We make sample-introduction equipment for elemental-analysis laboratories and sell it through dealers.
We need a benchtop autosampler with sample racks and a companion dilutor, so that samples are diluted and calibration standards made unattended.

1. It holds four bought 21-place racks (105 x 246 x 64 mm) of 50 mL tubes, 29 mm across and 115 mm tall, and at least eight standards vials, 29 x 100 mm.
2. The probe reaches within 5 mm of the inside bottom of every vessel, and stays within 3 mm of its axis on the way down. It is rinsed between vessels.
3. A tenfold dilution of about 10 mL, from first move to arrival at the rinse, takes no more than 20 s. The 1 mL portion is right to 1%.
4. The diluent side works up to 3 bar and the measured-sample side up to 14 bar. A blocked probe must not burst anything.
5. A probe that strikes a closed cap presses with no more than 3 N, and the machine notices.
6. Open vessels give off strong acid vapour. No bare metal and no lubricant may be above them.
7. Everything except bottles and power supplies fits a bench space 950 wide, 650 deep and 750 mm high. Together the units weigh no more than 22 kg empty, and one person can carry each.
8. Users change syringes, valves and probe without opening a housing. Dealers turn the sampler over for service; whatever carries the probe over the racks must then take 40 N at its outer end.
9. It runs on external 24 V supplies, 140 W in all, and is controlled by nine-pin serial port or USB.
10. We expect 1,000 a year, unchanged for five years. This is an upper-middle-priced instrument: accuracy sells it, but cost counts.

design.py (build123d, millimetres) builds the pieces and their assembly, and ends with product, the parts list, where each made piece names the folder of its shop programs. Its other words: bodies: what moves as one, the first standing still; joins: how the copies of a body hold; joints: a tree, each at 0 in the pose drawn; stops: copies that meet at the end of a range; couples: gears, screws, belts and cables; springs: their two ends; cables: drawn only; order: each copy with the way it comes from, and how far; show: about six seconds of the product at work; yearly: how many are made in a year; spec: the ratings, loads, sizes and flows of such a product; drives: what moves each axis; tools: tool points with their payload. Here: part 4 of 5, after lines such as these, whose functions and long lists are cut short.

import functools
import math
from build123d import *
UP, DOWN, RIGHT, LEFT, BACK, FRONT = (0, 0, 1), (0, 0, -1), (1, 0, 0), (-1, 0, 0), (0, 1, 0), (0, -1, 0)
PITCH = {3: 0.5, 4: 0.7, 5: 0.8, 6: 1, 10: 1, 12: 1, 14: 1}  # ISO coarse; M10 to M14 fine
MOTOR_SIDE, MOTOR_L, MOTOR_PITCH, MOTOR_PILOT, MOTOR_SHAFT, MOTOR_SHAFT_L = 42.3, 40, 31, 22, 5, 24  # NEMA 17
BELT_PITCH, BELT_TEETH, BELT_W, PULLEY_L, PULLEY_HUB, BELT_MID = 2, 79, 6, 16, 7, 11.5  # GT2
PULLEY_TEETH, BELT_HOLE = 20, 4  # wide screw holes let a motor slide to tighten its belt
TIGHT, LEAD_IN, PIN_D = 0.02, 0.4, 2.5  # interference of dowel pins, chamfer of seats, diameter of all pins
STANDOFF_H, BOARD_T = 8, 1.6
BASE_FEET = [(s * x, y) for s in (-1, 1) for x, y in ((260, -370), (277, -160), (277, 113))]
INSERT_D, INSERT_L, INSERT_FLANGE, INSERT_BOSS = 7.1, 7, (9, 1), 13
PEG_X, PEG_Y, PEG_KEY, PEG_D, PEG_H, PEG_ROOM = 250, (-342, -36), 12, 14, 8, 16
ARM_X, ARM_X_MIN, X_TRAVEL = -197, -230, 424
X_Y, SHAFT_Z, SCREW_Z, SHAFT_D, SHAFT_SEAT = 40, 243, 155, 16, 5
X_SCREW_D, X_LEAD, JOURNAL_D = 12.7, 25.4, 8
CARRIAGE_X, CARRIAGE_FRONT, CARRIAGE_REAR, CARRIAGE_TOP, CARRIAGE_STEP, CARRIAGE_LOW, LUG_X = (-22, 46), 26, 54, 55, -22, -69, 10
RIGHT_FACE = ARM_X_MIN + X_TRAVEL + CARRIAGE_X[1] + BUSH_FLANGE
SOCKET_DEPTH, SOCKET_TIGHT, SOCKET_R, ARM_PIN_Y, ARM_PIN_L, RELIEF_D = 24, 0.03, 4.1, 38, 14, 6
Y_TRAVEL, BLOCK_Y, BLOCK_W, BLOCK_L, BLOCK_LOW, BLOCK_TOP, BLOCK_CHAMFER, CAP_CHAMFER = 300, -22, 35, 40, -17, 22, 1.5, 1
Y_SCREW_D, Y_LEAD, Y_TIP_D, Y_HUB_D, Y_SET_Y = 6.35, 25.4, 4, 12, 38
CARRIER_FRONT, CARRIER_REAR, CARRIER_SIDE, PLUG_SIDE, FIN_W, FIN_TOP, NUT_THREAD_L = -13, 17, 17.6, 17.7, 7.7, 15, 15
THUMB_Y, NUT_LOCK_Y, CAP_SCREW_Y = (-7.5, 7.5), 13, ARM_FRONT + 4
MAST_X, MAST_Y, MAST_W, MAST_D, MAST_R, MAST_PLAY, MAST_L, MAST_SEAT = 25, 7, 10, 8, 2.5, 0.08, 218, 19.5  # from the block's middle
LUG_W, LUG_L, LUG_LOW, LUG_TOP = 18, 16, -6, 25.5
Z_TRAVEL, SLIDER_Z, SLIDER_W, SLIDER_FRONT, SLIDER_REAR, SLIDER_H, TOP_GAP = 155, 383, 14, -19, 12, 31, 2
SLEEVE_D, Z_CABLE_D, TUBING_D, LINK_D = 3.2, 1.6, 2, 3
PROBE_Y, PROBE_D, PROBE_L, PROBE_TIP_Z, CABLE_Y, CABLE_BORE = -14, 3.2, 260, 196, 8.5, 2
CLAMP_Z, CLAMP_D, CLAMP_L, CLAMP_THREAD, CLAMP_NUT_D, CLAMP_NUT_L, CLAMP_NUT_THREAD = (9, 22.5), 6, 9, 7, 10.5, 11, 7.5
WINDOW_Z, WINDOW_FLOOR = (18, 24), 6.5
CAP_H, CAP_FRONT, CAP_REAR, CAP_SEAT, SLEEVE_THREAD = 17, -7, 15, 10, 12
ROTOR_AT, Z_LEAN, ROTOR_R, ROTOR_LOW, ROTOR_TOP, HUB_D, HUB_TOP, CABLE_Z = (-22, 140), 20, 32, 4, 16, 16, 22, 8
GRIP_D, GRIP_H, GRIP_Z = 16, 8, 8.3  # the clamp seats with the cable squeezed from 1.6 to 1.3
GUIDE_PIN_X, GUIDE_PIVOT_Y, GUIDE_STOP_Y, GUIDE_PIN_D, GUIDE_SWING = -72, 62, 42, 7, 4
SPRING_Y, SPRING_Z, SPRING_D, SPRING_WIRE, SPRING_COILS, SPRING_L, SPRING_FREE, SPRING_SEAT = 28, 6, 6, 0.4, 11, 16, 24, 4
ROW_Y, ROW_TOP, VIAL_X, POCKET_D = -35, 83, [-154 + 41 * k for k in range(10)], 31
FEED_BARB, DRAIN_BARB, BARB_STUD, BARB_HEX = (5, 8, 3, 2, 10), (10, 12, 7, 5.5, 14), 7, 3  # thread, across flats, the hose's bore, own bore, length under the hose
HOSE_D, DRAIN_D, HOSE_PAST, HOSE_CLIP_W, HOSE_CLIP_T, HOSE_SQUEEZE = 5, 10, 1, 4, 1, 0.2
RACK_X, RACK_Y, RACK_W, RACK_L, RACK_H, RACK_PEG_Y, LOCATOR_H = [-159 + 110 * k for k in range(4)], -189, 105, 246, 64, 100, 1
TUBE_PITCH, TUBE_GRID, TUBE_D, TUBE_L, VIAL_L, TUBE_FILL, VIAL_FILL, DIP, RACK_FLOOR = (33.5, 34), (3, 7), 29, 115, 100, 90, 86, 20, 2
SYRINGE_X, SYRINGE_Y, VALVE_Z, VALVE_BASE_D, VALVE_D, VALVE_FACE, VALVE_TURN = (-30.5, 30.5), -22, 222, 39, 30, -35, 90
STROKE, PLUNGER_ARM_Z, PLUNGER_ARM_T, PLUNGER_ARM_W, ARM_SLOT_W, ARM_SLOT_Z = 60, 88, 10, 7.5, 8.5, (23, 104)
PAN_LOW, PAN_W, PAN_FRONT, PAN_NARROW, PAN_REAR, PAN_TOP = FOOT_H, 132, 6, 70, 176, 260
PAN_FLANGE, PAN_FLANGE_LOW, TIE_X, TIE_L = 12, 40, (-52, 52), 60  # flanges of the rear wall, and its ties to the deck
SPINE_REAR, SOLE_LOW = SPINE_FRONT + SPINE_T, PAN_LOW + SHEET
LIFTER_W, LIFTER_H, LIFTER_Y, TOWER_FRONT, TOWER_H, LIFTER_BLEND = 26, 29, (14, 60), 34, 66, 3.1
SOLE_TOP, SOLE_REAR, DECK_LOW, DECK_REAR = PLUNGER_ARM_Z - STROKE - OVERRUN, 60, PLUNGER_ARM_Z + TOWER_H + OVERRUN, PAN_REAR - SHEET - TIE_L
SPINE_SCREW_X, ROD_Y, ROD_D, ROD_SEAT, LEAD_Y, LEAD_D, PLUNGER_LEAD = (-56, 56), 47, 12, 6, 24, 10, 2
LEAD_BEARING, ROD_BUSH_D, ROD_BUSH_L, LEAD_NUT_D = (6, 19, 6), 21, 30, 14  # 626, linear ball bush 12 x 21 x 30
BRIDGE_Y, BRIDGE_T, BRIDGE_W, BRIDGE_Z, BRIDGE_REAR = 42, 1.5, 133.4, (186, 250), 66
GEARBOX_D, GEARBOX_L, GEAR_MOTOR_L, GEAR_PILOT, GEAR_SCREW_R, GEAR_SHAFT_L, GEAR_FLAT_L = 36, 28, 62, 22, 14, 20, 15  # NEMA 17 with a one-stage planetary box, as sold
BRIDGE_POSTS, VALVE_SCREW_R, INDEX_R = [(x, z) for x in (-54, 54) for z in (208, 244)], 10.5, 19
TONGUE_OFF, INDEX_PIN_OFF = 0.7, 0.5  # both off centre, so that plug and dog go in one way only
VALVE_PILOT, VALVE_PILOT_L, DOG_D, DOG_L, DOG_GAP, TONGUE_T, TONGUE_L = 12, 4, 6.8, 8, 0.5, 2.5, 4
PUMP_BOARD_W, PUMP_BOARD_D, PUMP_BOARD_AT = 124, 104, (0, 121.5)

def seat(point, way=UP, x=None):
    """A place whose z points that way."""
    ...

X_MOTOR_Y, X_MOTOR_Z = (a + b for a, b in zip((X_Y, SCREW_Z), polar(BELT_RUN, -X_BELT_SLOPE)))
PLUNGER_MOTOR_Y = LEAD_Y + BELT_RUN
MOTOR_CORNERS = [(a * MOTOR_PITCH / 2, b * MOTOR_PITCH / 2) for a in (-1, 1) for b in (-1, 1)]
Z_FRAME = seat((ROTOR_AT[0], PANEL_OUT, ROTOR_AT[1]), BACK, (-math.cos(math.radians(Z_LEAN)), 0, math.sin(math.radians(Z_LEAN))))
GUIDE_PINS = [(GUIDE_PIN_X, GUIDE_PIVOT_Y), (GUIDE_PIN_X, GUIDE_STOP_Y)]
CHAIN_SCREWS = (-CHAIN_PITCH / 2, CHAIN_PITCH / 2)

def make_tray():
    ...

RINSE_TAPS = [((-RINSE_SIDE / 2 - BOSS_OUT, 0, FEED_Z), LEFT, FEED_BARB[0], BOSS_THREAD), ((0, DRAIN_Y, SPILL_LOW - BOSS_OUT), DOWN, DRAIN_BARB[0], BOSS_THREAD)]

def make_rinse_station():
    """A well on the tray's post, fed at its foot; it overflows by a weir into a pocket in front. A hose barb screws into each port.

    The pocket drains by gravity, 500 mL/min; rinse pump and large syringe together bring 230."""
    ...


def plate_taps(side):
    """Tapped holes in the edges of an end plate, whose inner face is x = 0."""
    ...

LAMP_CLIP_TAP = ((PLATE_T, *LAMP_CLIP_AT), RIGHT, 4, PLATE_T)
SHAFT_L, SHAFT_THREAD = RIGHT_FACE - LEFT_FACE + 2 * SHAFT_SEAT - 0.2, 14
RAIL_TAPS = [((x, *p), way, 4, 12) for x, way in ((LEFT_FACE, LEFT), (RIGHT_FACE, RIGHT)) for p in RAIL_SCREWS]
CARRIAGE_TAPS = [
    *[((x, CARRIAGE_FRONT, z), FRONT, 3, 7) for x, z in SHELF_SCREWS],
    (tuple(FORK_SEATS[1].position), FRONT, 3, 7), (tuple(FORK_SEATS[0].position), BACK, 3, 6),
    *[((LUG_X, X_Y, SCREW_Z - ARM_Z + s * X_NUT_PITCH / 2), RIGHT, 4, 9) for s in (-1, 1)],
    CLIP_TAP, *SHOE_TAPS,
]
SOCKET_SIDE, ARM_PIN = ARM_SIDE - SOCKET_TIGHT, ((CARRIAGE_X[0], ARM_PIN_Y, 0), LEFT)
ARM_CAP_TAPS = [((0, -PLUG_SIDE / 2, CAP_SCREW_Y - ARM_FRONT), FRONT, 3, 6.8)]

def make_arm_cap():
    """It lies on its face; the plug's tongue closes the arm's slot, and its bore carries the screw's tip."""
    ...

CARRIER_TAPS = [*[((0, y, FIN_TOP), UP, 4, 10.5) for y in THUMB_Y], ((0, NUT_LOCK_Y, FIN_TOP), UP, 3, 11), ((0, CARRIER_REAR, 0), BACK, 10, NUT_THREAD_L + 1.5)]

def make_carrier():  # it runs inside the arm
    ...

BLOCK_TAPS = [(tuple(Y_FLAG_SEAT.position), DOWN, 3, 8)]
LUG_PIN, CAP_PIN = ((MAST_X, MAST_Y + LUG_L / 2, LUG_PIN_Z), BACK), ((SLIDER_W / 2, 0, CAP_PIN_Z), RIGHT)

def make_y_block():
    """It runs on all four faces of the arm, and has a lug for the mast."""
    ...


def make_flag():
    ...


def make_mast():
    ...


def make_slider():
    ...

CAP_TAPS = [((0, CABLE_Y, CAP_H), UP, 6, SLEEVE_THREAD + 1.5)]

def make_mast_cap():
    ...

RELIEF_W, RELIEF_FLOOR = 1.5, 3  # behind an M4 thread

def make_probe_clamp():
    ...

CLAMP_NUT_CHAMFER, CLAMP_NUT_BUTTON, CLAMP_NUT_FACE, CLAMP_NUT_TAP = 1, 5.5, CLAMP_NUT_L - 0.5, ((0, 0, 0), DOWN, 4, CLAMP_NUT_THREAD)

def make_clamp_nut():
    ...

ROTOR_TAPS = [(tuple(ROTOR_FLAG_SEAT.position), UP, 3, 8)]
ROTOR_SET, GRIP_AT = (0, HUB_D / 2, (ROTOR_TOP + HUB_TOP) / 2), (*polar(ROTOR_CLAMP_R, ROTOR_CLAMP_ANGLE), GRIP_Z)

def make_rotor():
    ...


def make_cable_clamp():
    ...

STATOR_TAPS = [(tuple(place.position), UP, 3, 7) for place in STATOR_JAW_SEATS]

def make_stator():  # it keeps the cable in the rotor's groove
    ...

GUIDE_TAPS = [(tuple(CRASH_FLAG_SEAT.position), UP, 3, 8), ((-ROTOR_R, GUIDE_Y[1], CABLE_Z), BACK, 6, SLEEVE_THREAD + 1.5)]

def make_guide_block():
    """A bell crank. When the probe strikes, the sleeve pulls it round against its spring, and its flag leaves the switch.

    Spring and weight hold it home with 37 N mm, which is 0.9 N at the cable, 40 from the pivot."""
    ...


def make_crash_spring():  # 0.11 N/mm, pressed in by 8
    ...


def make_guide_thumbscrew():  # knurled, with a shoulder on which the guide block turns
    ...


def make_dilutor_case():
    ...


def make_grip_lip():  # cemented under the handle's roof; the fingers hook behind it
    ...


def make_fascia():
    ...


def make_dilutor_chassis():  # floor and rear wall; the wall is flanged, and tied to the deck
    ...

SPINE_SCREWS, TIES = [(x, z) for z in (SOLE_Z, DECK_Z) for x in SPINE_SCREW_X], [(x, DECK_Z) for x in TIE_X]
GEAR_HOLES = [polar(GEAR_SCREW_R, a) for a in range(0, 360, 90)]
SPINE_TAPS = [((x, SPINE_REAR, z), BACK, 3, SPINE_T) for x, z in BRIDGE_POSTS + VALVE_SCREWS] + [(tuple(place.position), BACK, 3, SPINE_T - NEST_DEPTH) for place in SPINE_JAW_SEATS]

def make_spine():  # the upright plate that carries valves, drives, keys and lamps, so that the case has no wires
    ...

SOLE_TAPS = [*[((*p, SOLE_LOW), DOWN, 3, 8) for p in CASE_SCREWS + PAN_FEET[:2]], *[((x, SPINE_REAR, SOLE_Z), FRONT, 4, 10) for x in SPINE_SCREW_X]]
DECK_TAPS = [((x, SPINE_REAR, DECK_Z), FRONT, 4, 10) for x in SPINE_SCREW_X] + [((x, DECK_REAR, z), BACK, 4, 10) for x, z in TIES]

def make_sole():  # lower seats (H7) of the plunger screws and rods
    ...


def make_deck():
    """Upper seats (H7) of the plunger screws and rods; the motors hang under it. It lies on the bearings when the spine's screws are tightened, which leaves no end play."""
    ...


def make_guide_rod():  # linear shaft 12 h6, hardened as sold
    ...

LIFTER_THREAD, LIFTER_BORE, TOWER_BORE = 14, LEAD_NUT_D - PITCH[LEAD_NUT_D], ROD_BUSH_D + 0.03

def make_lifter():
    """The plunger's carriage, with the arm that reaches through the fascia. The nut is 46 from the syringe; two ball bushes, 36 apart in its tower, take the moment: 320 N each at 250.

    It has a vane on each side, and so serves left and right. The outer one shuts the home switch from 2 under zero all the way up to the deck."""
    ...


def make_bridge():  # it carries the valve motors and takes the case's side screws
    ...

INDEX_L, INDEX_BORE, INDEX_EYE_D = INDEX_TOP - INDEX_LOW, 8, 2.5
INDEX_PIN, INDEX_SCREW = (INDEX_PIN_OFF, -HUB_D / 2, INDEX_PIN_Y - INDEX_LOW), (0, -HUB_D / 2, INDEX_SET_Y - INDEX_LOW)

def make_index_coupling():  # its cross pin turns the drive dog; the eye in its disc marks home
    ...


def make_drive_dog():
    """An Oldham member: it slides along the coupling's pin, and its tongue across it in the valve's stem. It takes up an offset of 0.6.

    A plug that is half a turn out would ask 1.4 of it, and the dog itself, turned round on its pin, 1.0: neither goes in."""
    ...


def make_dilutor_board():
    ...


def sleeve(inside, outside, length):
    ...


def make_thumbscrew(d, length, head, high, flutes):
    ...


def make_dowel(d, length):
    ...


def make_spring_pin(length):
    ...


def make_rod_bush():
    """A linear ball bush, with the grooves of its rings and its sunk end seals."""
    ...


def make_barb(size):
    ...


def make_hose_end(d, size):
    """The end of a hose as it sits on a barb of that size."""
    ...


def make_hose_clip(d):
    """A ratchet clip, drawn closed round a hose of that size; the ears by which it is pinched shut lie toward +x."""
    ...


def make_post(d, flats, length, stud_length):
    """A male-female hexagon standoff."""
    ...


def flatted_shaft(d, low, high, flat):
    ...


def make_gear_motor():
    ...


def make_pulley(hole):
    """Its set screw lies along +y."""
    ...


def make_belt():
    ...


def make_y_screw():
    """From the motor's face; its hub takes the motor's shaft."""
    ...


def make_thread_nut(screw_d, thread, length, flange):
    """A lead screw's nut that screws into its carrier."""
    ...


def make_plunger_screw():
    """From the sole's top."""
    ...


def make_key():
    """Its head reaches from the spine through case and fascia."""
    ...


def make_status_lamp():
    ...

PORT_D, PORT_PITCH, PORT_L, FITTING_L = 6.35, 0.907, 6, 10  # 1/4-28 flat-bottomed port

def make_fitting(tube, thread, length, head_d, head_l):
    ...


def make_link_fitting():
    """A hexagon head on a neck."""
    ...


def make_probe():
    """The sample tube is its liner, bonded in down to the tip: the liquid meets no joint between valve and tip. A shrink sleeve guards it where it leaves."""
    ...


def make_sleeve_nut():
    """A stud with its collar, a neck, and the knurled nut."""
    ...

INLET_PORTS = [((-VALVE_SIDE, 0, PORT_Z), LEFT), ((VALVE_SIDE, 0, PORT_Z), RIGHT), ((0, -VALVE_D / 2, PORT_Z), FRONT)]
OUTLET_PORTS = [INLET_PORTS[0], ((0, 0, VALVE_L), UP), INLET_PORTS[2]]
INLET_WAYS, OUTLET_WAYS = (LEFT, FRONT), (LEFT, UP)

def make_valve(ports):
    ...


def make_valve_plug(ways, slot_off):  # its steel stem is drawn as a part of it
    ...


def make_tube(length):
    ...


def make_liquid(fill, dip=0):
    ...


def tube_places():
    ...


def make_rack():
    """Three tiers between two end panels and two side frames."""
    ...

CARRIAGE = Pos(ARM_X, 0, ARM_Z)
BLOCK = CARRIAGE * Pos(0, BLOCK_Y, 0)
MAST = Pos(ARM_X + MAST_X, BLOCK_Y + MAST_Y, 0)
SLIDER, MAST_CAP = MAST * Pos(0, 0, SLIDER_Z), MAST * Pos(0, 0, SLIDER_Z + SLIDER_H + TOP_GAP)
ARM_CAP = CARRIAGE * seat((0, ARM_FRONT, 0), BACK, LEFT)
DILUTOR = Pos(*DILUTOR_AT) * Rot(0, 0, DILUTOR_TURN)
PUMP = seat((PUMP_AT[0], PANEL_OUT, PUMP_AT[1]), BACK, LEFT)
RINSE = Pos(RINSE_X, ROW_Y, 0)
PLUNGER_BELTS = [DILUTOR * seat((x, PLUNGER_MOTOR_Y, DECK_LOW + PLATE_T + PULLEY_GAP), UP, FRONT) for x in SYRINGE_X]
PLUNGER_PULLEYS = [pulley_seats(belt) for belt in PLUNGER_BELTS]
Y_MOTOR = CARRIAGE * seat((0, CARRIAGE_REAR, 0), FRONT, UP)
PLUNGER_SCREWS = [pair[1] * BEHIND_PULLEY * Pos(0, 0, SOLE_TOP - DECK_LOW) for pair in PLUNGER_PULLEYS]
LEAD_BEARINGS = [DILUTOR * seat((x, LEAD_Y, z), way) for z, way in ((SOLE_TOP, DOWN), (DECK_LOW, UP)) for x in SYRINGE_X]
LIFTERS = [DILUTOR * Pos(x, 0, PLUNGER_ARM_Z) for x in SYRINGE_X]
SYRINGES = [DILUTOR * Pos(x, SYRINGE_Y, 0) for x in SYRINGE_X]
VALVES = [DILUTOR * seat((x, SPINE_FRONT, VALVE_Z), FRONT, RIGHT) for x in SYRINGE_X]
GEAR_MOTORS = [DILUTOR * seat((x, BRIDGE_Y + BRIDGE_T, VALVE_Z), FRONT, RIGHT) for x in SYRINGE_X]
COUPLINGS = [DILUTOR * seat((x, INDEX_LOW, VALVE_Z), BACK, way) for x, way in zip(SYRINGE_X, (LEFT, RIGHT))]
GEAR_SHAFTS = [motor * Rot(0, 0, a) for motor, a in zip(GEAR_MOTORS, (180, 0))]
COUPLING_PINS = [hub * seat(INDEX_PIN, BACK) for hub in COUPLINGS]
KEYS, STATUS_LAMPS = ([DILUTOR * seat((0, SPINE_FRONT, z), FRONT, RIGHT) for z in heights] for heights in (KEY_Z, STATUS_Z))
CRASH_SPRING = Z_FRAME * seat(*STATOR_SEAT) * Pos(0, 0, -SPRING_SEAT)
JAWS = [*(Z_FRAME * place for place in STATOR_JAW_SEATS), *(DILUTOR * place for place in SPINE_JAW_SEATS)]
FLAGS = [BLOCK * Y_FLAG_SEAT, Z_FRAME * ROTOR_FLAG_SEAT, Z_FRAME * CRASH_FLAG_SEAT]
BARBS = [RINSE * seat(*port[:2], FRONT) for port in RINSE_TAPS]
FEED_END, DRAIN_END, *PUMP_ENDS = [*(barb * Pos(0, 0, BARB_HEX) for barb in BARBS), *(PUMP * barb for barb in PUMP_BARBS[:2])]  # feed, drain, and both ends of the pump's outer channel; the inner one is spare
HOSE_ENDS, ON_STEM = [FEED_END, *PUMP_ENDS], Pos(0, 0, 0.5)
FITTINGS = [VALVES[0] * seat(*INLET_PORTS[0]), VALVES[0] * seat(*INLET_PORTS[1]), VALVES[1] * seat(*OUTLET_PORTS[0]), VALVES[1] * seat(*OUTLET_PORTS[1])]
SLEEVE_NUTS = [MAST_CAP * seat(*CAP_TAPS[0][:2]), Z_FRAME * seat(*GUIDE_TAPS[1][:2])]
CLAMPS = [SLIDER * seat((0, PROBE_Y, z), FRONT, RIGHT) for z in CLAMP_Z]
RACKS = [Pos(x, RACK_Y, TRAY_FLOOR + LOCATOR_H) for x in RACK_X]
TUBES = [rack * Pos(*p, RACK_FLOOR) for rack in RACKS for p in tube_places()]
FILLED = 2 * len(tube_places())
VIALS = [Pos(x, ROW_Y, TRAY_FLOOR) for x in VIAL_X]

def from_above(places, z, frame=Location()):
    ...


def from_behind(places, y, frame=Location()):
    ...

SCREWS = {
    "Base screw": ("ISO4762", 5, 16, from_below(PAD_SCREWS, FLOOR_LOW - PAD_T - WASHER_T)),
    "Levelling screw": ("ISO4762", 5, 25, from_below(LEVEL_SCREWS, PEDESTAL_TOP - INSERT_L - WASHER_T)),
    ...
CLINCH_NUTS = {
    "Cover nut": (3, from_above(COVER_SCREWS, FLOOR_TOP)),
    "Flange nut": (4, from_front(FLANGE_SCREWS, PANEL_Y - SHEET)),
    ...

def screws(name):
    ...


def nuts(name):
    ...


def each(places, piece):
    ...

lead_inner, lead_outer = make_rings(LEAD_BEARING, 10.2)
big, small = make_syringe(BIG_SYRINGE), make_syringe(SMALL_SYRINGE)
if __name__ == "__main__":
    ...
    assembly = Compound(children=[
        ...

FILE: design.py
        CARRIAGE * seat(*ARM_PIN) * make_spring_pin(ARM_PIN_L),  # Arm pin-1
        ARM_CAP * make_arm_cap(),  # Arm cap-1
        Y_MOTOR * make_y_screw(),  # Y screw-1
        BLOCK * seat((0, CARRIER_REAR, 0), BACK, RIGHT) * make_thread_nut(Y_SCREW_D, 10, NUT_THREAD_L, 13),  # Y nut-1
        BLOCK * make_carrier(),  # Carrier-1
        BLOCK * make_y_block(),  # Y block-1
        *each(from_above([(0, y) for y in THUMB_Y], BLOCK_TOP, BLOCK), make_thumbscrew(4, 16, 11, 9, 16)),  # Block thumbscrew
        *each(FLAGS, make_flag()),  # Flag
        BLOCK * Pos(MAST_X, MAST_Y, LUG_TOP - MAST_SEAT) * make_mast(),  # Mast-1
        MAST_CAP * make_mast_cap(),  # Mast cap-1
        MAST_CAP * seat(*CAP_PIN) * Pos(0, 0, -SLIDER_W) * make_dowel(PIN_D, SLIDER_W),  # Cap pin-1
        BLOCK * seat(*LUG_PIN) * Pos(0, 0, -LUG_L) * make_dowel(PIN_D, LUG_L),  # Lug pin-1
        *each(SLEEVE_NUTS, make_sleeve_nut()),  # Sleeve nut
        SLIDER * make_slider(),  # Slider-1
        SLIDER * Pos(0, CABLE_Y, WINDOW_Z[0]) * sleeve(1.6, 3.9, WINDOW_Z[1] - WINDOW_Z[0]),  # Cable collar-1
        *each(CLAMPS, make_probe_clamp()),  # Probe clamp
        *each([clamp * Pos(0, 0, PROBE_Y - SLIDER_FRONT) for clamp in CLAMPS], make_clamp_nut()),  # Clamp nut
        MAST * Pos(0, PROBE_Y, PROBE_TIP_Z) * make_probe(),  # Probe-1
        Z_FRAME * make_rotor(),  # Rotor-1
        Z_FRAME * Pos(*GRIP_AT) * make_cable_clamp(),  # Cable clamp-1
        Z_FRAME * Pos(*GRIP_AT) * Pos(0, 0, GRIP_H) * make_thumbscrew(4, 12, 12, 6, 16),  # Clamp thumbscrew-1
        Z_FRAME * make_stator(),  # Stator-1
        Z_FRAME * make_guide_block(),  # Guide block-1
        CRASH_SPRING * make_crash_spring(),  # Crash spring-1
        *each(from_above(GUIDE_PINS, 0, Z_FRAME), make_guide_thumbscrew()),  # Guide thumbscrew
        Location() * make_tray(),  # Tray-1
        RINSE * make_rinse_station(),  # Rinse station-1
        BARBS[0] * make_barb(FEED_BARB),  # Feed barb-1
        BARBS[1] * make_barb(DRAIN_BARB),  # Drain barb-1
        *each(HOSE_ENDS, make_hose_end(HOSE_D, FEED_BARB)),  # Hose end
        DRAIN_END * make_hose_end(DRAIN_D, DRAIN_BARB),  # Drain hose end-1
        *each([end * ON_STEM for end in HOSE_ENDS], make_hose_clip(HOSE_D)),  # Hose clip
        DRAIN_END * ON_STEM * make_hose_clip(DRAIN_D),  # Drain hose clip-1
        *each(RACKS, make_rack()),  # Rack
        *each(TUBES, make_tube(TUBE_L)),  # Tube
        *each(TUBES[:FILLED], make_liquid(TUBE_FILL)),  # Sample
        *each(VIALS, make_tube(VIAL_L)),  # Vial
        VIALS[-1] * make_liquid(VIAL_FILL, DIP + 1),  # Standard-1
        DILUTOR * make_dilutor_case(),  # Dilutor case-1
        DILUTOR * make_fascia(),  # Fascia-1
        DILUTOR * make_grip_lip(),  # Grip lip-1
        KEYS[0] * make_key(),  # Power key-1
        *each(KEYS[1:], make_key()),  # Key
        *each(STATUS_LAMPS, make_status_lamp()),  # Status lamp
        DILUTOR * make_dilutor_chassis(),  # Dilutor chassis-1
        DILUTOR * Pos(*PUMP_BOARD_AT, PAN_LOW + STANDOFF_H) * make_dilutor_board(),  # Dilutor board-1
        DILUTOR * make_spine(),  # Spine-1
        DILUTOR * make_sole(),  # Sole-1
        DILUTOR * make_deck(),  # Deck-1
        *each(from_behind(TIES, DECK_REAR, DILUTOR), make_post(4, 7, TIE_L, 8)),  # Wall post
        *each(from_above([(x, ROD_Y) for x in SYRINGE_X], DECK_LOW + ROD_SEAT - 0.2, DILUTOR), make_guide_rod()),  # Guide rod
        *each(LEAD_BEARINGS, lead_inner),  # Lead inner ring
        *each(LEAD_BEARINGS, lead_outer),  # Lead outer ring
        *each(PLUNGER_SCREWS, make_plunger_screw()),  # Plunger screw
        *each([pair[1] for pair in PLUNGER_PULLEYS], make_pulley(LEAD_BEARING[0])),  # Plunger pulley
        *each(PLUNGER_BELTS, make_belt()),  # Plunger belt
        *each(LIFTERS, make_lifter()),  # Lifter
        *each([lifter * Pos(0, ROD_Y, z) for z in (0, TOWER_H - ROD_BUSH_L) for lifter in LIFTERS], make_rod_bush()),  # Rod bush
        *each([lifter * Pos(0, LEAD_Y, LIFTER_H) for lifter in LIFTERS], make_thread_nut(LEAD_D, LEAD_NUT_D, LIFTER_THREAD - 2, 17)),  # Plunger nut
        *each([lifter * seat((0, SYRINGE_Y, 0), DOWN) for lifter in LIFTERS], make_thumbscrew(4, 16, 19, 4, 24)),  # Plunger thumbscrew
        SYRINGES[0] * big[0],  # Diluent barrel-1
        SYRINGES[0] * big[1],  # Diluent barrel cap-1
        SYRINGES[0] * big[2],  # Diluent piston-1
        SYRINGES[0] * big[3],  # Diluent plunger-1
        SYRINGES[1] * small[0],  # Sample barrel-1
        SYRINGES[1] * small[1],  # Sample barrel cap-1
        SYRINGES[1] * small[2],  # Sample piston-1
        SYRINGES[1] * small[3],  # Sample plunger-1
        VALVES[0] * make_valve(INLET_PORTS),  # Inlet valve-1
        VALVES[0] * make_valve_plug(INLET_WAYS, TONGUE_OFF),  # Inlet valve plug-1
        VALVES[1] * make_valve(OUTLET_PORTS),  # Outlet valve-1
        VALVES[1] * make_valve_plug(OUTLET_WAYS, -TONGUE_OFF),  # Outlet valve plug-1
        FITTINGS[0] * make_fitting(LINK_D, PORT_D, PORT_L, 8, FITTING_L),  # Fitting-1
        *each(FITTINGS[1:3], make_link_fitting()),  # Link fitting
        FITTINGS[3] * make_fitting(TUBING_D, PORT_D, PORT_L, 8, FITTING_L),  # Probe fitting-1
        *each(COUPLINGS, make_index_coupling()),  # Index coupling
        *each(COUPLING_PINS, make_dowel(PIN_D, HUB_D)),  # Coupling pin
        *each([hub * Pos(0, 0, DOG_GAP) for hub in COUPLINGS], make_drive_dog()),  # Drive dog
        *each(from_behind(BRIDGE_POSTS, SPINE_REAR, DILUTOR), make_post(3, 5.5, BRIDGE_Y - SPINE_REAR, 5)),  # Bridge post
        DILUTOR * make_bridge(),  # Bridge-1
        *each(GEAR_MOTORS, make_gear_motor()),  # Gear motor
        *each(GEAR_SHAFTS, flatted_shaft(INDEX_BORE, -9.95, GEAR_SHAFT_L, GEAR_FLAT_L)),  # Gear motor shaft
        *screws("Base screw"),  # Base screw
        *screws("Levelling screw"),  # Levelling screw
        *screws("Bottom screw"),  # Bottom screw
        *screws("Foot screw"),  # Foot screw
        *screws("Cover screw"),  # Cover screw
        *screws("Plate screw"),  # Plate screw
        *screws("Panel screw"),  # Panel screw
        *screws("Shield screw"),  # Shield screw
        *screws("Rail screw"),  # Rail screw
        *screws("Shoe screw"),  # Shoe screw
        *screws("Clip screw"),  # Clip screw
        *screws("Shaft screw"),  # Shaft screw
        *screws("Board screw"),  # Board screw
        *screws("X motor screw"),  # X motor screw
        *screws("Y motor screw"),  # Y motor screw
        *screws("Z motor screw"),  # Z motor screw
        *screws("Nut screw"),  # Nut screw
        *screws("Nut lock screw"),  # Nut lock screw
        *screws("Arm cap screw"),  # Arm cap screw
        *screws("Shelf screw"),  # Shelf screw
        *screws("Chain screw"),  # Chain screw
        *screws("Anchor screw"),  # Anchor screw
        *screws("Fork screw"),  # Fork screw
        *screws("Jaw screw"),  # Jaw screw
        *screws("Flag screw"),  # Flag screw
        *screws("Stator screw"),  # Stator screw
        *screws("Pump screw"),  # Pump screw
        *screws("Aux screw"),  # Aux screw
        *screws("Set screw"),  # Set screw
        *screws("Spine screw"),  # Spine screw
        *screws("Plunger motor screw"),  # Plunger motor screw
        *screws("Valve screw"),  # Valve screw
        *screws("Gear motor screw"),  # Gear motor screw
        *screws("Bridge screw"),  # Bridge screw
        *screws("Wall screw"),  # Wall screw
        *screws("Sole screw"),  # Sole screw
        *screws("Rear foot screw"),  # Rear foot screw
        *screws("Case screw"),  # Case screw
        *screws("Side screw"),  # Side screw
        *nuts("Cover nut"),  # Cover nut
        *nuts("Flange nut"),  # Flange nut
        *nuts("Panel nut"),  # Panel nut
        *nuts("Guide nut"),  # Guide nut
        *nuts("Foot nut"),  # Foot nut
        *nuts("Side nut"),  # Side nut
    ])


# ---- The product

WHITE, BLACK, STEEL, ALUMINIUM, DARK_ALUMINIUM = "#f0f0f3 plastic", "#151518 plastic", "stainless steel", "aluminium", "#1a1a1d anodised aluminium"
NATURAL, BLUE, CLEAR_PLASTIC = "#d8cdb8 plastic", "#0c2fa0 plastic", "clear"
ALLOY, POM, SHEET_STEEL, STAINLESS, SHAFT_STEEL = "aluminium 6061-T6", "acetal (POM)", "steel DC01", "stainless steel 303", "hardened shaft steel"


def thread(d, start, way, length, male=False, pitch=None):
    """A thread that begins at a face which looks that way."""
    return {"male": male, "d": d, "pitch": pitch or PITCH[d], "from": list(start), "to": list(Vector(start) - Vector(way) * length)}


def tapped(rows):
    return [thread(size, place, way, length) for place, way, size, length in rows]


def made(name, material, finish, threads=()):
    return {name: {"folder": name.lower().replace(" ", "_"), "material": material, "finish": finish, **({"threads": list(threads)} if threads else {})}}


def bought(name, sold_as, material, finish, grams, threads=(), **more):
    return {name: {"bought": sold_as, "material": material, "finish": finish, "grams": grams, **({"threads": list(threads)} if threads else {}), **more}}


def standard(name, size, **more):
    return {name: {"bought": size, **more}}


def stud(d, length, pitch=None):
    return [thread(d, (0, 0, 0), UP, length, True, pitch)]


def valve_threads(ports):
    return [thread(PORT_D, *port, PORT_L, pitch=PORT_PITCH) for port in ports]


def syringe(name, sold_as, grams):
    port = VALVE_Z - VALVE_D / 2 + PORT_L
    return {
        **bought(f"{name} barrel", sold_as, "glass", "clear", grams[0]),
        **bought(f"{name} barrel cap", sold_as, "stainless steel 316", STEEL, grams[1], [thread(PORT_D, (0, 0, port), UP, PORT_L, True, PORT_PITCH)]),
        **bought(f"{name} piston", sold_as, "PTFE", WHITE, grams[2]),
        **bought(f"{name} plunger", sold_as, ALLOY, DARK_ALUMINIUM, grams[3], [thread(4, (0, 0, PLUNGER_ARM_Z + PLUNGER_ARM_T), DOWN, 7)]),
    }


STEPPER = "NEMA 17 stepper motor 42 x 40 with keyed socket, D shaft 5, 0.42 N m, 1.7 A"
GEARED_STEPPER = "NEMA 17 stepper motor 42 x 34 with planetary gearbox 5:1, pilot 22, four M3 on 28, D shaft 8 x 20, 1.2 N m"
X_SET = "lead screw 12.7 x 25.4, five starts, PTFE-coated, machined ends, with anti-backlash nut"
Y_SET = "lead screw 6.35 x 25.4, eight starts, PTFE-coated to the end of its turned tip, with motor hub and M10 x 1 nut"
PLUNGER_SET = "lead screw Tr10 x 2, ends machined to 6, with M14 x 1 nut"
RINSE_PUMP = "peristaltic pump, two channels, 2 mm tubing, 80 mL/min, with 24 V 1.2 A stepper motor"
INLET_VALVE, OUTLET_VALVE = (f"PTFE plug valve, L passage, {ports}, 1/4-28 ports, pilot 12, stainless stem 8 with an off-centre slot" for ports in ("three ports in a T", "front port to side or bottom port"))
BARB, HOSE_CLIP = "hose barb {} for {} mm bore, PP, on PTFE tape", "nylon ratchet hose clip for {} mm hose, 4 wide"
SPRING_PIN, TUBE_NUT = "slotted spring pin ISO 8752 2.5 x {}, heavy duty, stainless", "flangeless tube nut 1/4-28 for {} mm tube, {}, with ferrule"
BELT, SOCKET = "timing belt round-tooth 2 mm, 6 wide, endless, 158 long, 79 teeth", "DC power socket 5.5 x 2.5 with round M12 x 1 neck and two tags, 24 V 5 A"


def pulley(name, hole, grams):
    return bought(name, f"timing pulley GT2, {PULLEY_TEETH} teeth, 6 mm belt, bore {hole}", ALLOY, ALUMINIUM, grams, [thread(3, (0, 8, PULLEY_HUB / 2), BACK, 8 - hole / 2)])


SCREW_MATERIALS = {
    **dict.fromkeys(("Set screw", "Side screw"), {"material": "stainless steel 304", "finish": STEEL}),
    **dict.fromkeys(("Flag screw", "Arm cap screw", "Nut lock screw"), {"material": "PVDF", "finish": BLACK}),
}
PIECES = {
    **made("Base", "ABS", BLACK),
    **made("Bottom plate", "galvanised steel DX51D", "zinc steel"),
    **made("Gasket", "foam", "black foam"),
    **made("Tray", "PP", WHITE),
    **made("Rinse station", "PP", "#e6e6ea plastic", tapped(RINSE_TAPS)),
    **made("Cover", "ABS", WHITE),
    **made("Chassis", SHEET_STEEL, "black paint"),
    **made("Rear panel", SHEET_STEEL, "black paint"),
    **made("Aux cover", SHEET_STEEL, "black paint"),
    **made("Left plate", ALLOY, DARK_ALUMINIUM, tapped(plate_taps(-1))),
    **made("Right plate", ALLOY, DARK_ALUMINIUM, tapped([*plate_taps(1), LAMP_CLIP_TAP])),
    **made("Splash shield", SHEET_STEEL, "black paint"),
    **made("Guide shaft", STAINLESS, STEEL, [thread(6, (0, 0, 0), UP, SHAFT_THREAD)]),
    **made("Stop rail", ALLOY, DARK_ALUMINIUM, tapped(RAIL_TAPS)),

    **made("Carriage", ALLOY, DARK_ALUMINIUM, tapped(CARRIAGE_TAPS)),
    **made("Shoe", POM, BLACK),
    **made("Shelf", SHEET_STEEL, "black paint"),
    **made("Arm", ALLOY, DARK_ALUMINIUM),
    **made("Arm cap", POM, BLACK, tapped(ARM_CAP_TAPS)),
    **made("Carrier", POM, BLACK, tapped(CARRIER_TAPS)),
    **made("Y block", POM, BLACK, tapped(BLOCK_TAPS)),
    **made("Flag", POM, BLACK),
    **made("Mast", ALLOY, DARK_ALUMINIUM),
    **made("Slider", POM, BLACK),
    **made("Mast cap", POM, BLACK, tapped(CAP_TAPS)),
    **made("Probe clamp", POM, NATURAL, [thread(4, (0, 0, CLAMP_L / 2 + CLAMP_THREAD), UP, CLAMP_THREAD - RELIEF_W, True)]),
    **made("Clamp nut", POM, NATURAL, tapped([CLAMP_NUT_TAP])),
    **made("Rotor", ALLOY, DARK_ALUMINIUM, tapped(ROTOR_TAPS) + [thread(3, ROTOR_SET, BACK, (HUB_D - MOTOR_SHAFT) / 2), thread(4, GRIP_AT, UP, GRIP_Z - ROTOR_LOW)]),
    **made("Cable clamp", ALLOY, DARK_ALUMINIUM),
    **made("Stator", POM, BLACK, tapped(STATOR_TAPS)),
    **made("Guide block", POM, BLACK, tapped(GUIDE_TAPS)),
    **made("Crash spring", "stainless steel 304", STEEL),
    **made("Guide thumbscrew", STAINLESS, STEEL, stud(4, 6)),
    **made("Main board", "FR4", "green plastic"),
    **made("Dilutor case", "ABS", "#efebe8 plastic"),
    **made("Grip lip", "ABS", "#efebe8 plastic"),
    **made("Fascia", "ABS", "#2b303b plastic"),
    **made("Dilutor chassis", SHEET_STEEL, "light grey paint"),
    **made("Spine", ALLOY, DARK_ALUMINIUM, tapped(SPINE_TAPS)),
    **made("Sole", ALLOY, ALUMINIUM, tapped(SOLE_TAPS)),
    **made("Deck", ALLOY, ALUMINIUM, tapped(DECK_TAPS)),
    **made("Guide rod", SHAFT_STEEL, "ground steel"),
    **made("Lifter", ALLOY, DARK_ALUMINIUM, [thread(LEAD_NUT_D, (0, LEAD_Y, LIFTER_H), UP, LIFTER_THREAD)]),
    **made("Bridge", SHEET_STEEL, "light grey paint"),
    **made("Index coupling", ALLOY, DARK_ALUMINIUM, [thread(3, INDEX_SCREW, FRONT, (HUB_D - INDEX_BORE) / 2)]),
    **made("Drive dog", STAINLESS, STEEL),
    **made("Dilutor board", "FR4", "green plastic"),
    **bought("Foot", "rubber foot 15 x 8, screw hole M3, 5 kg", "rubber", "black rubber", 1.6),
    **bought("Level insert", "knurled heat-set insert M5, 7.1 x 7, flange 9 x 1", "brass", "brass", 1.5, [thread(5, (0, 0, INSERT_FLANGE[1]), UP, INSERT_L + INSERT_FLANGE[1])]),
    **standard("Levelling nut", "ISO4035 M5"),
    **bought("Pad sleeve", "compression limiter 5.3 x 7 x 4", "stainless steel 304", STEEL, 0.52),
    **standard("Base washer", "ISO7089 M5"),
    **standard("Power lamp", "LED 5", finish="#4a5568 plastic"),
    **bought("Lamp lens", "panel lens for a 5 mm hole, head 7", "PC", "#4a5568 plastic", 0.1),
    **bought("Status lamp", "snap-in LED panel lamp, oblong lens 12 x 4.5, 2 V 10 mA", "PC", "#8d94a3 plastic", 1.2),
    **bought("Lead clip", "nylon P-clip 5 mm, 10 wide, M4, black", "PA6", BLACK, 0.6, flexible=True),
    **standard("Power switch", "SWITCH rocker"),
    **bought("Inlet", SOCKET, "PBT", BLACK, 4, stud(12, 10)),
    **bought("Inlet nut", "panel nut M12 x 1, 14 across flats", "brass", "nickel", 2, [thread(12, (0, 0, 0), DOWN, 4.3)]),
    **bought("Grommet", "rubber grommet for a 10 mm hole, 10 x 7, 2 mm panel", "rubber", "black rubber", 0.5),
    **standard("Standoff", f"STANDOFF M3x{STANDOFF_H}"),
    **bought("Pump", RINSE_PUMP, "PA6-GF30", BLACK, 370),
    **bought("Pump rotor", RINSE_PUMP, STAINLESS, STEEL, 90),
    **bought("Motor caps", STEPPER, "die-cast aluminium", ALUMINIUM, 53, [thread(3, (*p, 0), UP, 4.5) for p in MOTOR_CORNERS]),
    **bought("Motor stator", STEPPER, "laminated steel", "black paint", 223),
    **bought("Motor shaft", STEPPER, STAINLESS, "ground steel", 4),
    **pulley("Motor pulley", MOTOR_SHAFT, 6),
    **pulley("X pulley", JOURNAL_D, 5),
    **pulley("Plunger pulley", LEAD_BEARING[0], 6),
    **bought("X belt", BELT, "rubber", "black rubber", 1.2, flexible=True),
    **bought("Plunger belt", BELT, "rubber", "black rubber", 1.2, flexible=True),
    **bought("X screw", X_SET, STAINLESS, "dark grey paint", 440),
    **bought("X nut", X_SET, POM, BLACK, 16),
    **bought("X washer", "shim ring 8 x 12 x 1", "steel", STEEL, 0.5),
    **standard("X inner ring", "BEARING 608"),
    **standard("X outer ring", "BEARING 608"),
    **bought("Wave washer", "wave spring washer for bearing 608, 21.6 x 17.8 x 0.3, 30 N", "spring steel", "bright steel", 0.277, flexible=True),
    **standard("X home pin", "ISO2338 2.5x18"),
    **bought("Shaft bush", "flanged plain bush 16 x 18 x 17, flange 24, plastic", POM, "dark grey plastic", 1.6),
    **bought("Fork switch", "slotted optical switch, upright, 4 mm gap, 5 V, with keyed three-pole plug", "PBT", BLACK, 1.5),
    **bought("Jaw switch", "slotted optical switch, flat, 4 mm gap, 5 V, with keyed three-pole plug", "PBT", BLACK, 1.2),
    **bought("Chain end", "end bracket of a cable chain 10 x 10, with keyed ten-pole socket", "PA6-GF30", BLACK, 6, [thread(3, (x, 0, 0), DOWN, 5) for x in CHAIN_SCREWS]),
    **bought("Y screw", Y_SET, STAINLESS, "dark grey paint", 98, [thread(3, (0, Y_HUB_D / 2, CARRIAGE_REAR - Y_SET_Y), BACK, (Y_HUB_D - MOTOR_SHAFT) / 2)]),
    **bought("Y nut", Y_SET, POM, BLACK, 1.2, stud(10, NUT_THREAD_L)),
    **bought("Block thumbscrew", "knurled thumb screw M4 x 16, head 11 x 9, PVDF", "PVDF", "#d9d9d6 plastic", 1.9, stud(4, 16)),
    **bought("Sleeve nut", "compression fitting for 3.2 mm tube, stud M6 x 12, knurled nut, with ferrule", POM, BLACK, 1.4, stud(6, SLEEVE_THREAD)),
    **bought("Lug pin", f"ground PEEK dowel pin 2.5 x {LUG_L}", "PEEK", NATURAL, 0.1),
    **bought("Cap pin", f"ground PEEK dowel pin 2.5 x {SLIDER_W}", "PEEK", NATURAL, 0.09),
    **bought("Arm pin", SPRING_PIN.format(ARM_PIN_L), "stainless spring steel 301", STEEL, 0.32, flexible=True),
    **bought("Cable collar", "PEEK sleeve 1.6 x 3.9 x 6, glued onto the cable", "PEEK", NATURAL, 0.08),
    **bought("Probe", "carbon-fibre sample probe 3.2 x 260, with its own FEP tube 2 x 1.5 bonded through to the tip", "carbon fibre", "#1b2030 plastic", 2.5),
    **bought("Feed barb", BARB.format("M5", FEED_BARB[2]), "PP", WHITE, 0.3, stud(FEED_BARB[0], BARB_STUD)),
    **bought("Drain barb", BARB.format("M10 x 1", DRAIN_BARB[2]), "PP", WHITE, 0.9, stud(DRAIN_BARB[0], BARB_STUD)),
    **bought("Hose end", "silicone hose 3 x 5, the end that sits on its barb", "silicone", "clear", 0.2),
    **bought("Drain hose end", "silicone hose 7 x 10, the end that sits on its barb", "silicone", "clear", 0.7),
    **bought("Hose clip", HOSE_CLIP.format(HOSE_D), "PA6", WHITE, 0.16, flexible=True),
    **bought("Drain hose clip", HOSE_CLIP.format(DRAIN_D), "PA6", WHITE, 0.28, flexible=True),
    **bought("Clamp thumbscrew", "knurled thumb screw M4 x 12, head 12 x 6", STAINLESS, STEEL, 6, stud(4, 12)),
    **bought("Rack", "test tube rack 246 x 105 x 64, 21 places of 30 mm", "PP", WHITE, 115),
    **bought("Tube", "conical sample tube 50 mL, 29 x 115", "PP", CLEAR_PLASTIC, 9),
    **bought("Vial", "conical standards vial 50 mL, 29 x 100", "PP", CLEAR_PLASTIC, 8),
    **bought("Sample", "dyed aqueous sample, 46 mL", "water", BLUE, 46, prop=True),
    **bought("Standard", "dyed aqueous standard, 44 mL", "water", "#1668d6 plastic", 44, prop=True),
    **bought("Key", "sealed square panel key 17 x 17, snap-in, 24 V 50 mA", "PC", "#5d6472 plastic", 5),
    **bought("Power key", "sealed square panel switch 17 x 17, push on and push off, snap-in, 24 V 3 A", "PC", "#5d6472 plastic", 5),
    **standard("Lead inner ring", "BEARING 626"),
    **standard("Lead outer ring", "BEARING 626"),
    **bought("Plunger screw", PLUNGER_SET, STAINLESS, STEEL, 74),
    **bought("Plunger nut", PLUNGER_SET, "phosphor bronze", "bronze", 12, stud(LEAD_NUT_D, LIFTER_THREAD - 2)),
    **bought("Rod bush", "linear ball bush 12 x 21 x 30, standard, 410 N", "bearing steel", "ground steel", 32),
    **bought("Plunger thumbscrew", "knurled thumb screw M4 x 16, head 19 x 4", STAINLESS, STEEL, 10, stud(4, 16)),
    **syringe("Diluent", "gas-tight glass syringe 50 mL, 60 mm stroke, 1/4-28", (50, 45, 16, 32)),
    **syringe("Sample", "gas-tight glass syringe 1 mL, 60 mm stroke, 1/4-28", (8, 6, 0.3, 8)),
    **bought("Inlet valve", INLET_VALVE, ALLOY, DARK_ALUMINIUM, 85, valve_threads(INLET_PORTS)),
    **bought("Inlet valve plug", INLET_VALVE, "PTFE", WHITE, 17),
    **bought("Outlet valve", OUTLET_VALVE, ALLOY, DARK_ALUMINIUM, 85, valve_threads(OUTLET_PORTS)),
    **bought("Outlet valve plug", OUTLET_VALVE, "PTFE", WHITE, 17),
    **bought("Fitting", TUBE_NUT.format(LINK_D, "knurled"), "PEEK", NATURAL, 0.8, stud(PORT_D, PORT_L, PORT_PITCH)),
    **bought("Link fitting", TUBE_NUT.format(LINK_D, "hexagon 8"), "ETFE", "#dcdcdc plastic", 0.8, stud(PORT_D, PORT_L, PORT_PITCH)),
    **bought("Probe fitting", TUBE_NUT.format(TUBING_D, "knurled"), "PEEK", NATURAL, 0.8, stud(PORT_D, PORT_L, PORT_PITCH)),
    **standard("Coupling pin", "ISO2338 2.5x16", material="stainless steel 303", finish=STEEL),
    **bought("Bridge post", "male-female hexagon standoff M3 x 30 + 5, 5.5 across flats, brass", "brass", "brass", 6.5, stud(3, 5) + [thread(3, (0, 0, BRIDGE_Y - SPINE_REAR), UP, 8)]),
    **bought("Wall post", "male-female hexagon standoff M4 x 60 + 8, 7 across flats, brass", "brass", "brass", 21.5, stud(4, 8) + [thread(4, (0, 0, TIE_L), UP, 8)]),
    **bought("Gear motor", GEARED_STEPPER, "steel", "black paint", 400, [thread(3, (*p, 0), UP, 6) for p in GEAR_HOLES]),
    **bought("Gear motor shaft", GEARED_STEPPER, "steel", "ground steel", 11.5),
    **{name: {"bought": f"{kind} {'' if kind == 'TAPPING' else 'M'}{d}x{length}", **SCREW_MATERIALS.get(name, {})} for name, (kind, d, length, _) in SCREWS.items()},
    **{name: {"bought": f"CLINCH M{d}"} for name, (d, _) in CLINCH_NUTS.items()},
}


def of(name, *numbers):
    """The copies with those numbers; all of them, for a screw or nut."""
    return [f"{name}-{n}" for n in numbers or range(1, len({**SCREWS, **CLINCH_NUTS}[name][-1]) + 1)]


def ones(*names):
    return [f"{name}-1" for name in names]


def motor(n):
    return [f"Motor caps-{n}", f"Motor stator-{n}", f"Motor shaft-{n}"]


def spot(frame, *point):
    return list((frame * Pos(*point)).position)


def heading(frame, way=UP):
    return list((frame * Pos(*way)).position - frame.position)


def over(place):
    """X and Y with the probe over that place."""
    return {"x": place[0] - ARM_X - MAST_X, "y": place[1] - BLOCK_Y - MAST_Y - PROBE_Y}


SIDES = list(enumerate(("diluent", "sample"), 1))
VALVE_NAMES = ("Inlet valve", "Outlet valve")

BODIES = {
    "frame": ["Base-1"],
    "carriage": [*ones("Carriage", "X nut", "Shelf", "Arm", "Arm pin", "Arm cap", "Arm cap screw", "Shoe", "Lead clip", "Clip screw"), *of("Shaft bush", 1, 2), *of("Fork switch", 1, 2), *of("Fork screw"), *of("Shelf screw"), "Chain end-2",
                 *of("Chain screw"), *of("Shoe screw"), *of("Nut screw"), *motor(2)[:2], *of("Y motor screw")],
    "x screw": [*ones("X screw", "X pulley", "X washer"), *of("X inner ring", 1, 2), "Set screw-2"],
    "x motor": ones("Motor shaft", "Motor pulley", "Set screw"),
    "y screw": ["Y screw-1", "Motor shaft-2", "Set screw-3"],
    "block": [*ones("Y block", "Y nut", "Carrier", "Flag", "Flag screw", "Mast", "Mast cap", "Sleeve nut", "Nut lock screw", "Lug pin", "Cap pin"), *of("Block thumbscrew", 1, 2)],
    "slider": [*ones("Slider", "Cable collar", "Probe"), *of("Probe clamp", 1, 2), *of("Clamp nut", 1, 2)],
    "rotor": [*ones("Rotor", "Cable clamp", "Clamp thumbscrew"), "Motor shaft-3", "Set screw-4", "Flag-2", "Flag screw-2"],
    "guide block": ["Guide block-1", "Flag-3", "Flag screw-3", "Sleeve nut-2"],
    "pump rotor": ["Pump rotor-1"],
}
JOINTS = [
    {"name": "x", "type": "slide", "on": "frame", "moves": "carriage", "at": [ARM_X, X_Y, SHAFT_Z], "axis": RIGHT, "range": [ARM_X_MIN - ARM_X, ARM_X_MIN - ARM_X + X_TRAVEL]},
    {"name": "x screw", "type": "hinge", "on": "frame", "moves": "x screw", "at": [0, X_Y, SCREW_Z], "axis": RIGHT},
    {"name": "x motor", "type": "hinge", "on": "frame", "moves": "x motor", "at": [RIGHT_FACE, X_MOTOR_Y, X_MOTOR_Z], "axis": RIGHT},
    {"name": "y", "type": "slide", "on": "carriage", "moves": "block", "at": spot(BLOCK, 0, 0, 0), "axis": BACK, "range": [-Y_TRAVEL, 0]},
    {"name": "y screw", "type": "hinge", "on": "carriage", "moves": "y screw", "at": spot(Y_MOTOR, 0, 0, 0), "axis": BACK},
    {"name": "z", "type": "slide", "on": "block", "moves": "slider", "at": spot(SLIDER, 0, 0, 0), "axis": UP, "range": [-Z_TRAVEL, 0], "after": over((VIAL_X[0], ROW_Y))},
    {"name": "z rotor", "type": "hinge", "on": "frame", "moves": "rotor", "at": spot(Z_FRAME, 0, 0, 0), "axis": BACK},
    {"name": "crash", "type": "hinge", "on": "frame", "moves": "guide block", "at": spot(Z_FRAME, *GUIDE_PINS[0], 0), "axis": BACK, "range": [0, GUIDE_SWING]},
    {"name": "pump", "type": "hinge", "on": "frame", "moves": "pump rotor", "at": spot(PUMP, 0, 0, 0), "axis": BACK},
]
COUPLES = [
    {"follows": "x screw", "drive": "x", "ratio": -360 / X_LEAD, "between": ones("X screw", "X nut"), "unit": True},
    {"follows": "x motor", "drive": "x screw", "ratio": 1, "between": ones("Motor pulley", "X pulley"), "belt": "X belt-1"},
    {"follows": "y screw", "drive": "y", "ratio": -360 / Y_LEAD, "between": ones("Y screw", "Y nut"), "unit": True},
    {"follows": "z rotor", "drive": "z", "ratio": math.degrees(1 / ROTOR_R), "cable": True},
]
# X and Y: 0.37 N m at 1.5 A through a screw of 70%; rated is what is left at speed. Z lifts with the same motor at 32 mm; its bare cable pushes down with 1.7 N, then bows.
# Plungers: 48,000 eighth steps a stroke, through a screw of 34%, which locks itself; the ball bushes take 1%.
#   Diluent: 0.26 N m at 1.5 A and 90 rpm, 270 N; 250 N are 3 bar. At 3 mm/s (2.5 mL/s) the probe's tube asks 0.6 bar, which is 50 N, and the seal 30.
#   Sample: its driver's shunts allow 0.25 A at most, at any speed, which leaves 0.03 N m past detent and belt, 30 N; less 7 for the seal, it stalls at 14 bar. 30 mm/s are 900 rpm.
PLUNGER_RATINGS = {"diluent": {"rated": 150, "peak": 250, "speed": 3}, "sample": {"rated": 20, "peak": 30, "speed": 30}}
DRIVES = [
    {"joint": "x", "by": motor(1)[1:], "rated": 24, "peak": 60, "speed": 330},
    {"joint": "y", "by": motor(2)[1:], "rated": 20, "peak": 60, "speed": 411},
    {"joint": "z", "by": motor(3)[1:], "rated": 5, "peak": 7, "speed": 476},
    {"joint": "pump", "by": ones("Pump", "Pump rotor"), "rated": 0.2, "peak": 0.4, "speed": 1440},
]
for n, side in SIDES:
    title, x = side.title(), SYRINGE_X[n - 1]
    BODIES |= {
        f"{side} lifter": [*(f"{name}-{n}" for name in ("Lifter", "Rod bush", "Plunger nut", "Plunger thumbscrew")), f"Rod bush-{n + 2}", *ones(f"{title} piston", f"{title} plunger")],
        f"{side} screw": [f"Plunger screw-{n}", f"Plunger pulley-{n}", *of("Lead inner ring", n, n + 2), f"Set screw-{2 * n + 4}"],
        f"{side} motor": [f"Motor shaft-{n + 3}", f"Motor pulley-{n + 1}", f"Set screw-{2 * n + 3}"],
        f"{side} valve": [f"{VALVE_NAMES[n - 1]} plug-1", f"Index coupling-{n}", f"Gear motor shaft-{n}", f"Set screw-{n + 8}", f"Coupling pin-{n}", f"Drive dog-{n}"],
    }
    JOINTS += [
        {"name": f"{side} plunger", "type": "slide", "on": "frame", "moves": f"{side} lifter", "at": spot(DILUTOR, x, ROD_Y, PLUNGER_ARM_Z), "axis": UP, "range": [-STROKE, 0]},
        {"name": f"{side} screw", "type": "hinge", "on": "frame", "moves": f"{side} screw", "at": spot(DILUTOR, x, LEAD_Y, DECK_LOW), "axis": UP},
        {"name": f"{side} motor", "type": "hinge", "on": "frame", "moves": f"{side} motor", "at": spot(DILUTOR, x, PLUNGER_MOTOR_Y, DECK_LOW), "axis": UP},
        {"name": f"{side} valve", "type": "hinge", "on": "frame", "moves": f"{side} valve", "at": spot(VALVES[n - 1], 0, 0, 0), "axis": heading(VALVES[n - 1]), "range": [0, VALVE_TURN]},
    ]
    COUPLES += [
        {"follows": f"{side} screw", "drive": f"{side} plunger", "ratio": -360 / PLUNGER_LEAD, "between": [f"Plunger screw-{n}", f"Plunger nut-{n}"], "unit": True},
        {"follows": f"{side} motor", "drive": f"{side} screw", "ratio": 1, "between": [f"Motor pulley-{n + 1}", f"Plunger pulley-{n}"], "belt": f"Plunger belt-{n}"},
    ]
    DRIVES += [
        {"joint": f"{side} plunger", "by": motor(n + 3)[1:], **PLUNGER_RATINGS[side]},
        {"joint": f"{side} valve", "by": [f"Gear motor-{n}", f"Gear motor shaft-{n}"], "rated": 0.5, "peak": 1.2, "speed": 300},
    ]


def joined(how, host, copies):
    return [[copy, host, how] for copy in copies]


PER_RACK = len(tube_places())
RACK_TUBES = [range(k * PER_RACK + 1, (k + 1) * PER_RACK + 1) for k in range(len(RACKS))]
JOINS = [
    *joined("press", "Base-1", of("Level insert", 1, 2)), *joined("press", "Chassis-1", of("Cover nut") + of("Flange nut") + of("Standoff", 1, 2, 3, 4)),
    *joined("press", "Rear panel-1", of("Panel nut") + of("Guide nut")), ["Power switch-1", "Rear panel-1", "snap"],
    ["X home pin-1", "Left plate-1", "press"],
    *joined("press", "X screw-1", of("X inner ring", 1, 2)),
    *joined("press", "Carriage-1", of("Shaft bush", 1, 2) + ones("Arm", "Arm pin")),
    ["Mast-1", "Y block-1", "press"], ["Mast cap-1", "Mast-1", "press"], ["Lug pin-1", "Y block-1", "press"], ["Cap pin-1", "Mast cap-1", "press"], ["Power lamp-1", "Splash shield-1", "glue"], ["Lamp lens-1", "Cover-1", "glue"],
    ["Tray-1", "Base-1", "rests"], ["Rinse station-1", "Tray-1", "press"],
    ["Hose end-1", "Feed barb-1", "press"], *joined("press", "Pump-1", of("Hose end", 2, 3)), ["Drain hose end-1", "Drain barb-1", "press"],
    *([f"Hose clip-{n}", f"Hose end-{n}", "clamp"] for n in (1, 2, 3)), ["Drain hose clip-1", "Drain hose end-1", "clamp"],
    *joined("rests", "Tray-1", of("Rack", *range(1, len(RACKS) + 1)) + of("Vial", *range(1, len(VIALS) + 1))),
    *(join for k, numbers in enumerate(RACK_TUBES, 1) for join in joined("rests", f"Rack-{k}", of("Tube", *numbers))),
    *([f"Sample-{n}", f"Tube-{n}", "rests"] for n in range(1, FILLED + 1)), ["Standard-1", f"Vial-{len(VIALS)}", "rests"],
    *joined("press", "Dilutor chassis-1", of("Foot nut") + of("Standoff", 5, 6, 7, 8)),
    *joined("press", "Bridge-1", of("Side nut")),
    *(join for n, _ in SIDES for join in joined("press", f"Plunger screw-{n}", of("Lead inner ring", n, n + 2))),
    *(join for n, _ in SIDES for join in joined("glue", f"Lifter-{n}", of("Rod bush", n, n + 2))),  # with retaining compound
    *([f"Coupling pin-{n}", f"Index coupling-{n}", "press"] for n, _ in SIDES),
    *joined("glue", "Dilutor case-1", ones("Fascia", "Grip lip")),
    *joined("snap", "Spine-1", ["Power key-1", *of("Key", 1, 2), *of("Status lamp", 1, 2)]),
]


def put(copies, way=None, travel=30, **more):
    return {"put": [copies] if isinstance(copies, str) else copies, **({"from": list(way), "travel": travel} if way else {}), **more}


def group(name, *steps):
    return {"group": name, "steps": list(steps)}


def fit(name, *numbers):
    """Steps for screws or clinch nuts, each along its own axis."""
    *size, seats = {**SCREWS, **CLINCH_NUTS}[name]
    ways = {}
    for n in numbers or range(1, len(seats) + 1):
        ways.setdefault(tuple(round(v, 4) for v in heading(seats[n - 1])), []).append(f"{name}-{n}")
    return [put(copies, way, size[-1] + 2) for way, copies in ways.items()]


def bearing(name, n):
    return [f"{name} inner ring-{n}", f"{name} outer ring-{n}"]


def loaded_rack(k):
    tubes = RACK_TUBES[k - 1]
    liquid = [put(of("Sample", *tubes), UP, TUBE_L)] if tubes[-1] <= FILLED else []  # it is poured
    return [group(f"rack {k}", put(f"Rack-{k}"), put(of("Tube", *tubes), UP, RACK_H + 5), *liquid), put(f"@rack {k}", path=[[0, 0, 17], [0, -340, 0]])]


AHEAD, BEHIND = heading(DILUTOR, FRONT), heading(DILUTOR, BACK)


def plunger_drive(n):
    return [
        group(f"lifter {n}", put(f"Lifter-{n}"), put(f"Rod bush-{n}", DOWN, 32), put(f"Rod bush-{n + 2}", UP, 32),
              put([f"Plunger screw-{n}", f"Plunger nut-{n}"], UP, 140), put(bearing("Lead", n), DOWN, 10), put(bearing("Lead", n + 2), UP, 30)),
        put(f"@lifter {n}", UP, 80),
    ]


def valve_coupling(n):
    return [
        group(f"coupling {n}", put(f"Index coupling-{n}"), put(f"Drive dog-{n}", AHEAD, 12), put(f"Coupling pin-{n}", heading(COUPLING_PINS[n - 1], DOWN), 18)),
        put(f"@coupling {n}", AHEAD, 15),
    ]


def valve_with_syringe(n, side):
    """The slot in the valve's stem slides over the dog's tongue, so a valve is changed from the front."""
    parts, valve = ones(*(f"{side.title()} {part}" for part in ("barrel", "barrel cap", "piston", "plunger"))), VALVE_NAMES[n - 1]
    nuts = ["Fitting-1", *of("Link fitting", 1, 2), "Probe fitting-1"]
    return [
        group(f"{side} side", put(ones(valve, f"{valve} plug")), *(put(nuts[k], heading(FITTINGS[k]), 8) for k in (2 * n - 2, 2 * n - 1)), put(parts, DOWN, 8)),
        put(f"@{side} side", AHEAD, 50), *fit("Valve screw", 2 * n - 1, 2 * n), put(f"Plunger thumbscrew-{n}", DOWN, 18),
    ]


ORDER = [
    put("Chassis-1"), *fit("Cover nut"), *fit("Flange nut"), put(of("Standoff", 1, 2, 3, 4), DOWN, 10),
    put("Main board-1", UP), *fit("Board screw", 1, 2, 3, 4), put("Chain end-1", UP), *fit("Anchor screw"),
    group("left end", put("Left plate-1"), put("Wave washer-1", RIGHT, 10), put("X home pin-1", RIGHT, 12)),
    put("@left end", UP), *fit("Plate screw", 1, 2),
    group(
        "carriage", put("Carriage-1"), put("Shaft bush-1", LEFT, 20), put("Shaft bush-2", RIGHT, 20), put("Arm-1", FRONT, 26), put("Arm pin-1", LEFT, 16),
        group("y drive", put(motor(2)), put(ones("Y screw", "Y nut"), FRONT, 25), *fit("Set screw", 3)),
        put("@y drive", BACK, 380), *fit("Y motor screw"),
        put("Carrier-1", FRONT, 350),  # it is screwed onto the nut first, and both run in along the lead screw
        put("Nut lock screw-1", UP, 12), put("Arm cap-1", FRONT, 15), *fit("Arm cap screw"),
        put("Fork switch-1", BACK), put("Fork switch-2", FRONT), *fit("Fork screw"),
        group("shelf", put("Shelf-1"), put("Chain end-2", DOWN), *fit("Chain screw")),
        put("@shelf", FRONT), *fit("Shelf screw"), put("Lead clip-1", DOWN, 15), *fit("Clip screw", 1),
        put(ones("X screw", "X nut"), RIGHT, 100), *fit("Nut screw"), put("Guide shaft-1", RIGHT, 120),
        put(bearing("X", 1), LEFT, 10), put("X washer-1", RIGHT), put(bearing("X", 2), RIGHT, 30),
    ),
    put("@carriage", RIGHT, 15),
    group("right end", put("Right plate-1"), put(motor(1), LEFT), *fit("X motor screw"), put("Lead clip-2", RIGHT, 10), *fit("Clip screw", 2)),
    put("@right end", RIGHT, 35), *fit("Plate screw", 3, 4), *fit("Shaft screw"),
    group("rail", put("Stop rail-1"), put("Shoe-1", LEFT, 55)),
    put("@rail", BACK, 80), *fit("Rail screw"), *fit("Shoe screw"),  # the X nut's screws are then slackened and tightened again, so that it carries no side load
    put(ones("Motor pulley", "X pulley"), RIGHT, 20), *fit("Set screw", 1, 2), put("X belt-1", in_place="wound"),  # each belt is endless: it is slipped on with its motor loose
    group("base", put("Base-1"), put(of("Level insert", 1, 2) + of("Pad sleeve", 1, 2), UP, 10), put(of("Base washer", 1, 2), DOWN, 70), *fit("Levelling screw"), put(of("Levelling nut", 1, 2), UP, 15)),
    put("Gasket-1", DOWN, 15), put("@base", DOWN, 20), put(of("Base washer", 3, 4), DOWN, 70), *fit("Base screw"),
    put(of("Base washer", 5, 6), UP, 10), put(of("Levelling nut", 3, 4), UP, 10),
    group(
        "rear panel", put("Rear panel-1"), *fit("Panel nut"), *fit("Guide nut"), put(motor(3), FRONT), *fit("Z motor screw"), put("Stator-1", BACK), *fit("Stator screw"),
        group("rotor", put("Rotor-1"), put(["Flag-2", "Cable clamp-1"], BACK), *fit("Flag screw", 2), put("Clamp thumbscrew-1", BACK, 14)),
        put("@rotor", BACK), *fit("Set screw", 4),
        group("guide block", put("Guide block-1"), put("Flag-3", BACK), *fit("Flag screw", 3), put("Sleeve nut-2", heading(SLEEVE_NUTS[1]), 14)),
        put("Crash spring-1", heading(CRASH_SPRING), 10), put("@guide block", path=[[(SPRING_SEAT + 1) * v for v in heading(CRASH_SPRING)], [0, 30, 0]]), put(of("Guide thumbscrew", 1, 2), BACK, 25),
        *(put(f"Jaw switch-{n}", heading(JAWS[n - 1], LEFT), 12) for n in (1, 2)), *fit("Jaw screw", 1, 2),
        put(ones("Pump", "Pump rotor"), BACK, 45), *fit("Pump screw"), put(of("Hose end", 2, 3), DOWN, 15), put(of("Hose clip", 2, 3), in_place="opened"),
        put(ones("Power switch", "Inlet", "Grommet", "Aux cover"), BACK, 25), put("Inlet nut-1", FRONT, 20), *fit("Aux screw"),
    ),
    put("@rear panel", BACK, 50), *fit("Panel screw"),
    group("shield", put("Splash shield-1"), put("Power lamp-1", BACK, 15)),
    put("@shield", FRONT, 370), *fit("Shield screw"),
    group("cover", put("Cover-1"), put("Lamp lens-1", FRONT, 10)),
    put("@cover", FRONT, 480), *fit("Cover screw"),
    put("Bottom plate-1", DOWN, 10), *fit("Bottom screw"), put(of("Foot", *range(1, len(BASE_FEET) + 1)), DOWN, 10), *fit("Foot screw"),
    group(
        "tray", put("Tray-1"),
        group("rinse station", put("Rinse station-1"), put("Feed barb-1", LEFT, 10), put("Drain barb-1", DOWN, 10), put("Hose end-1", LEFT, 15), put("Drain hose end-1", DOWN, 20),
              put("Hose clip-1", in_place="opened"), put("Drain hose clip-1", in_place="opened")),
        put("@rinse station", UP, 25), put(of("Vial", *range(1, len(VIALS) + 1)), UP, 50), put("Standard-1", UP, VIAL_L),
    ),
    put("@tray", path=[[0, 0, PEG_H + 1], [0, -400, 0]]),
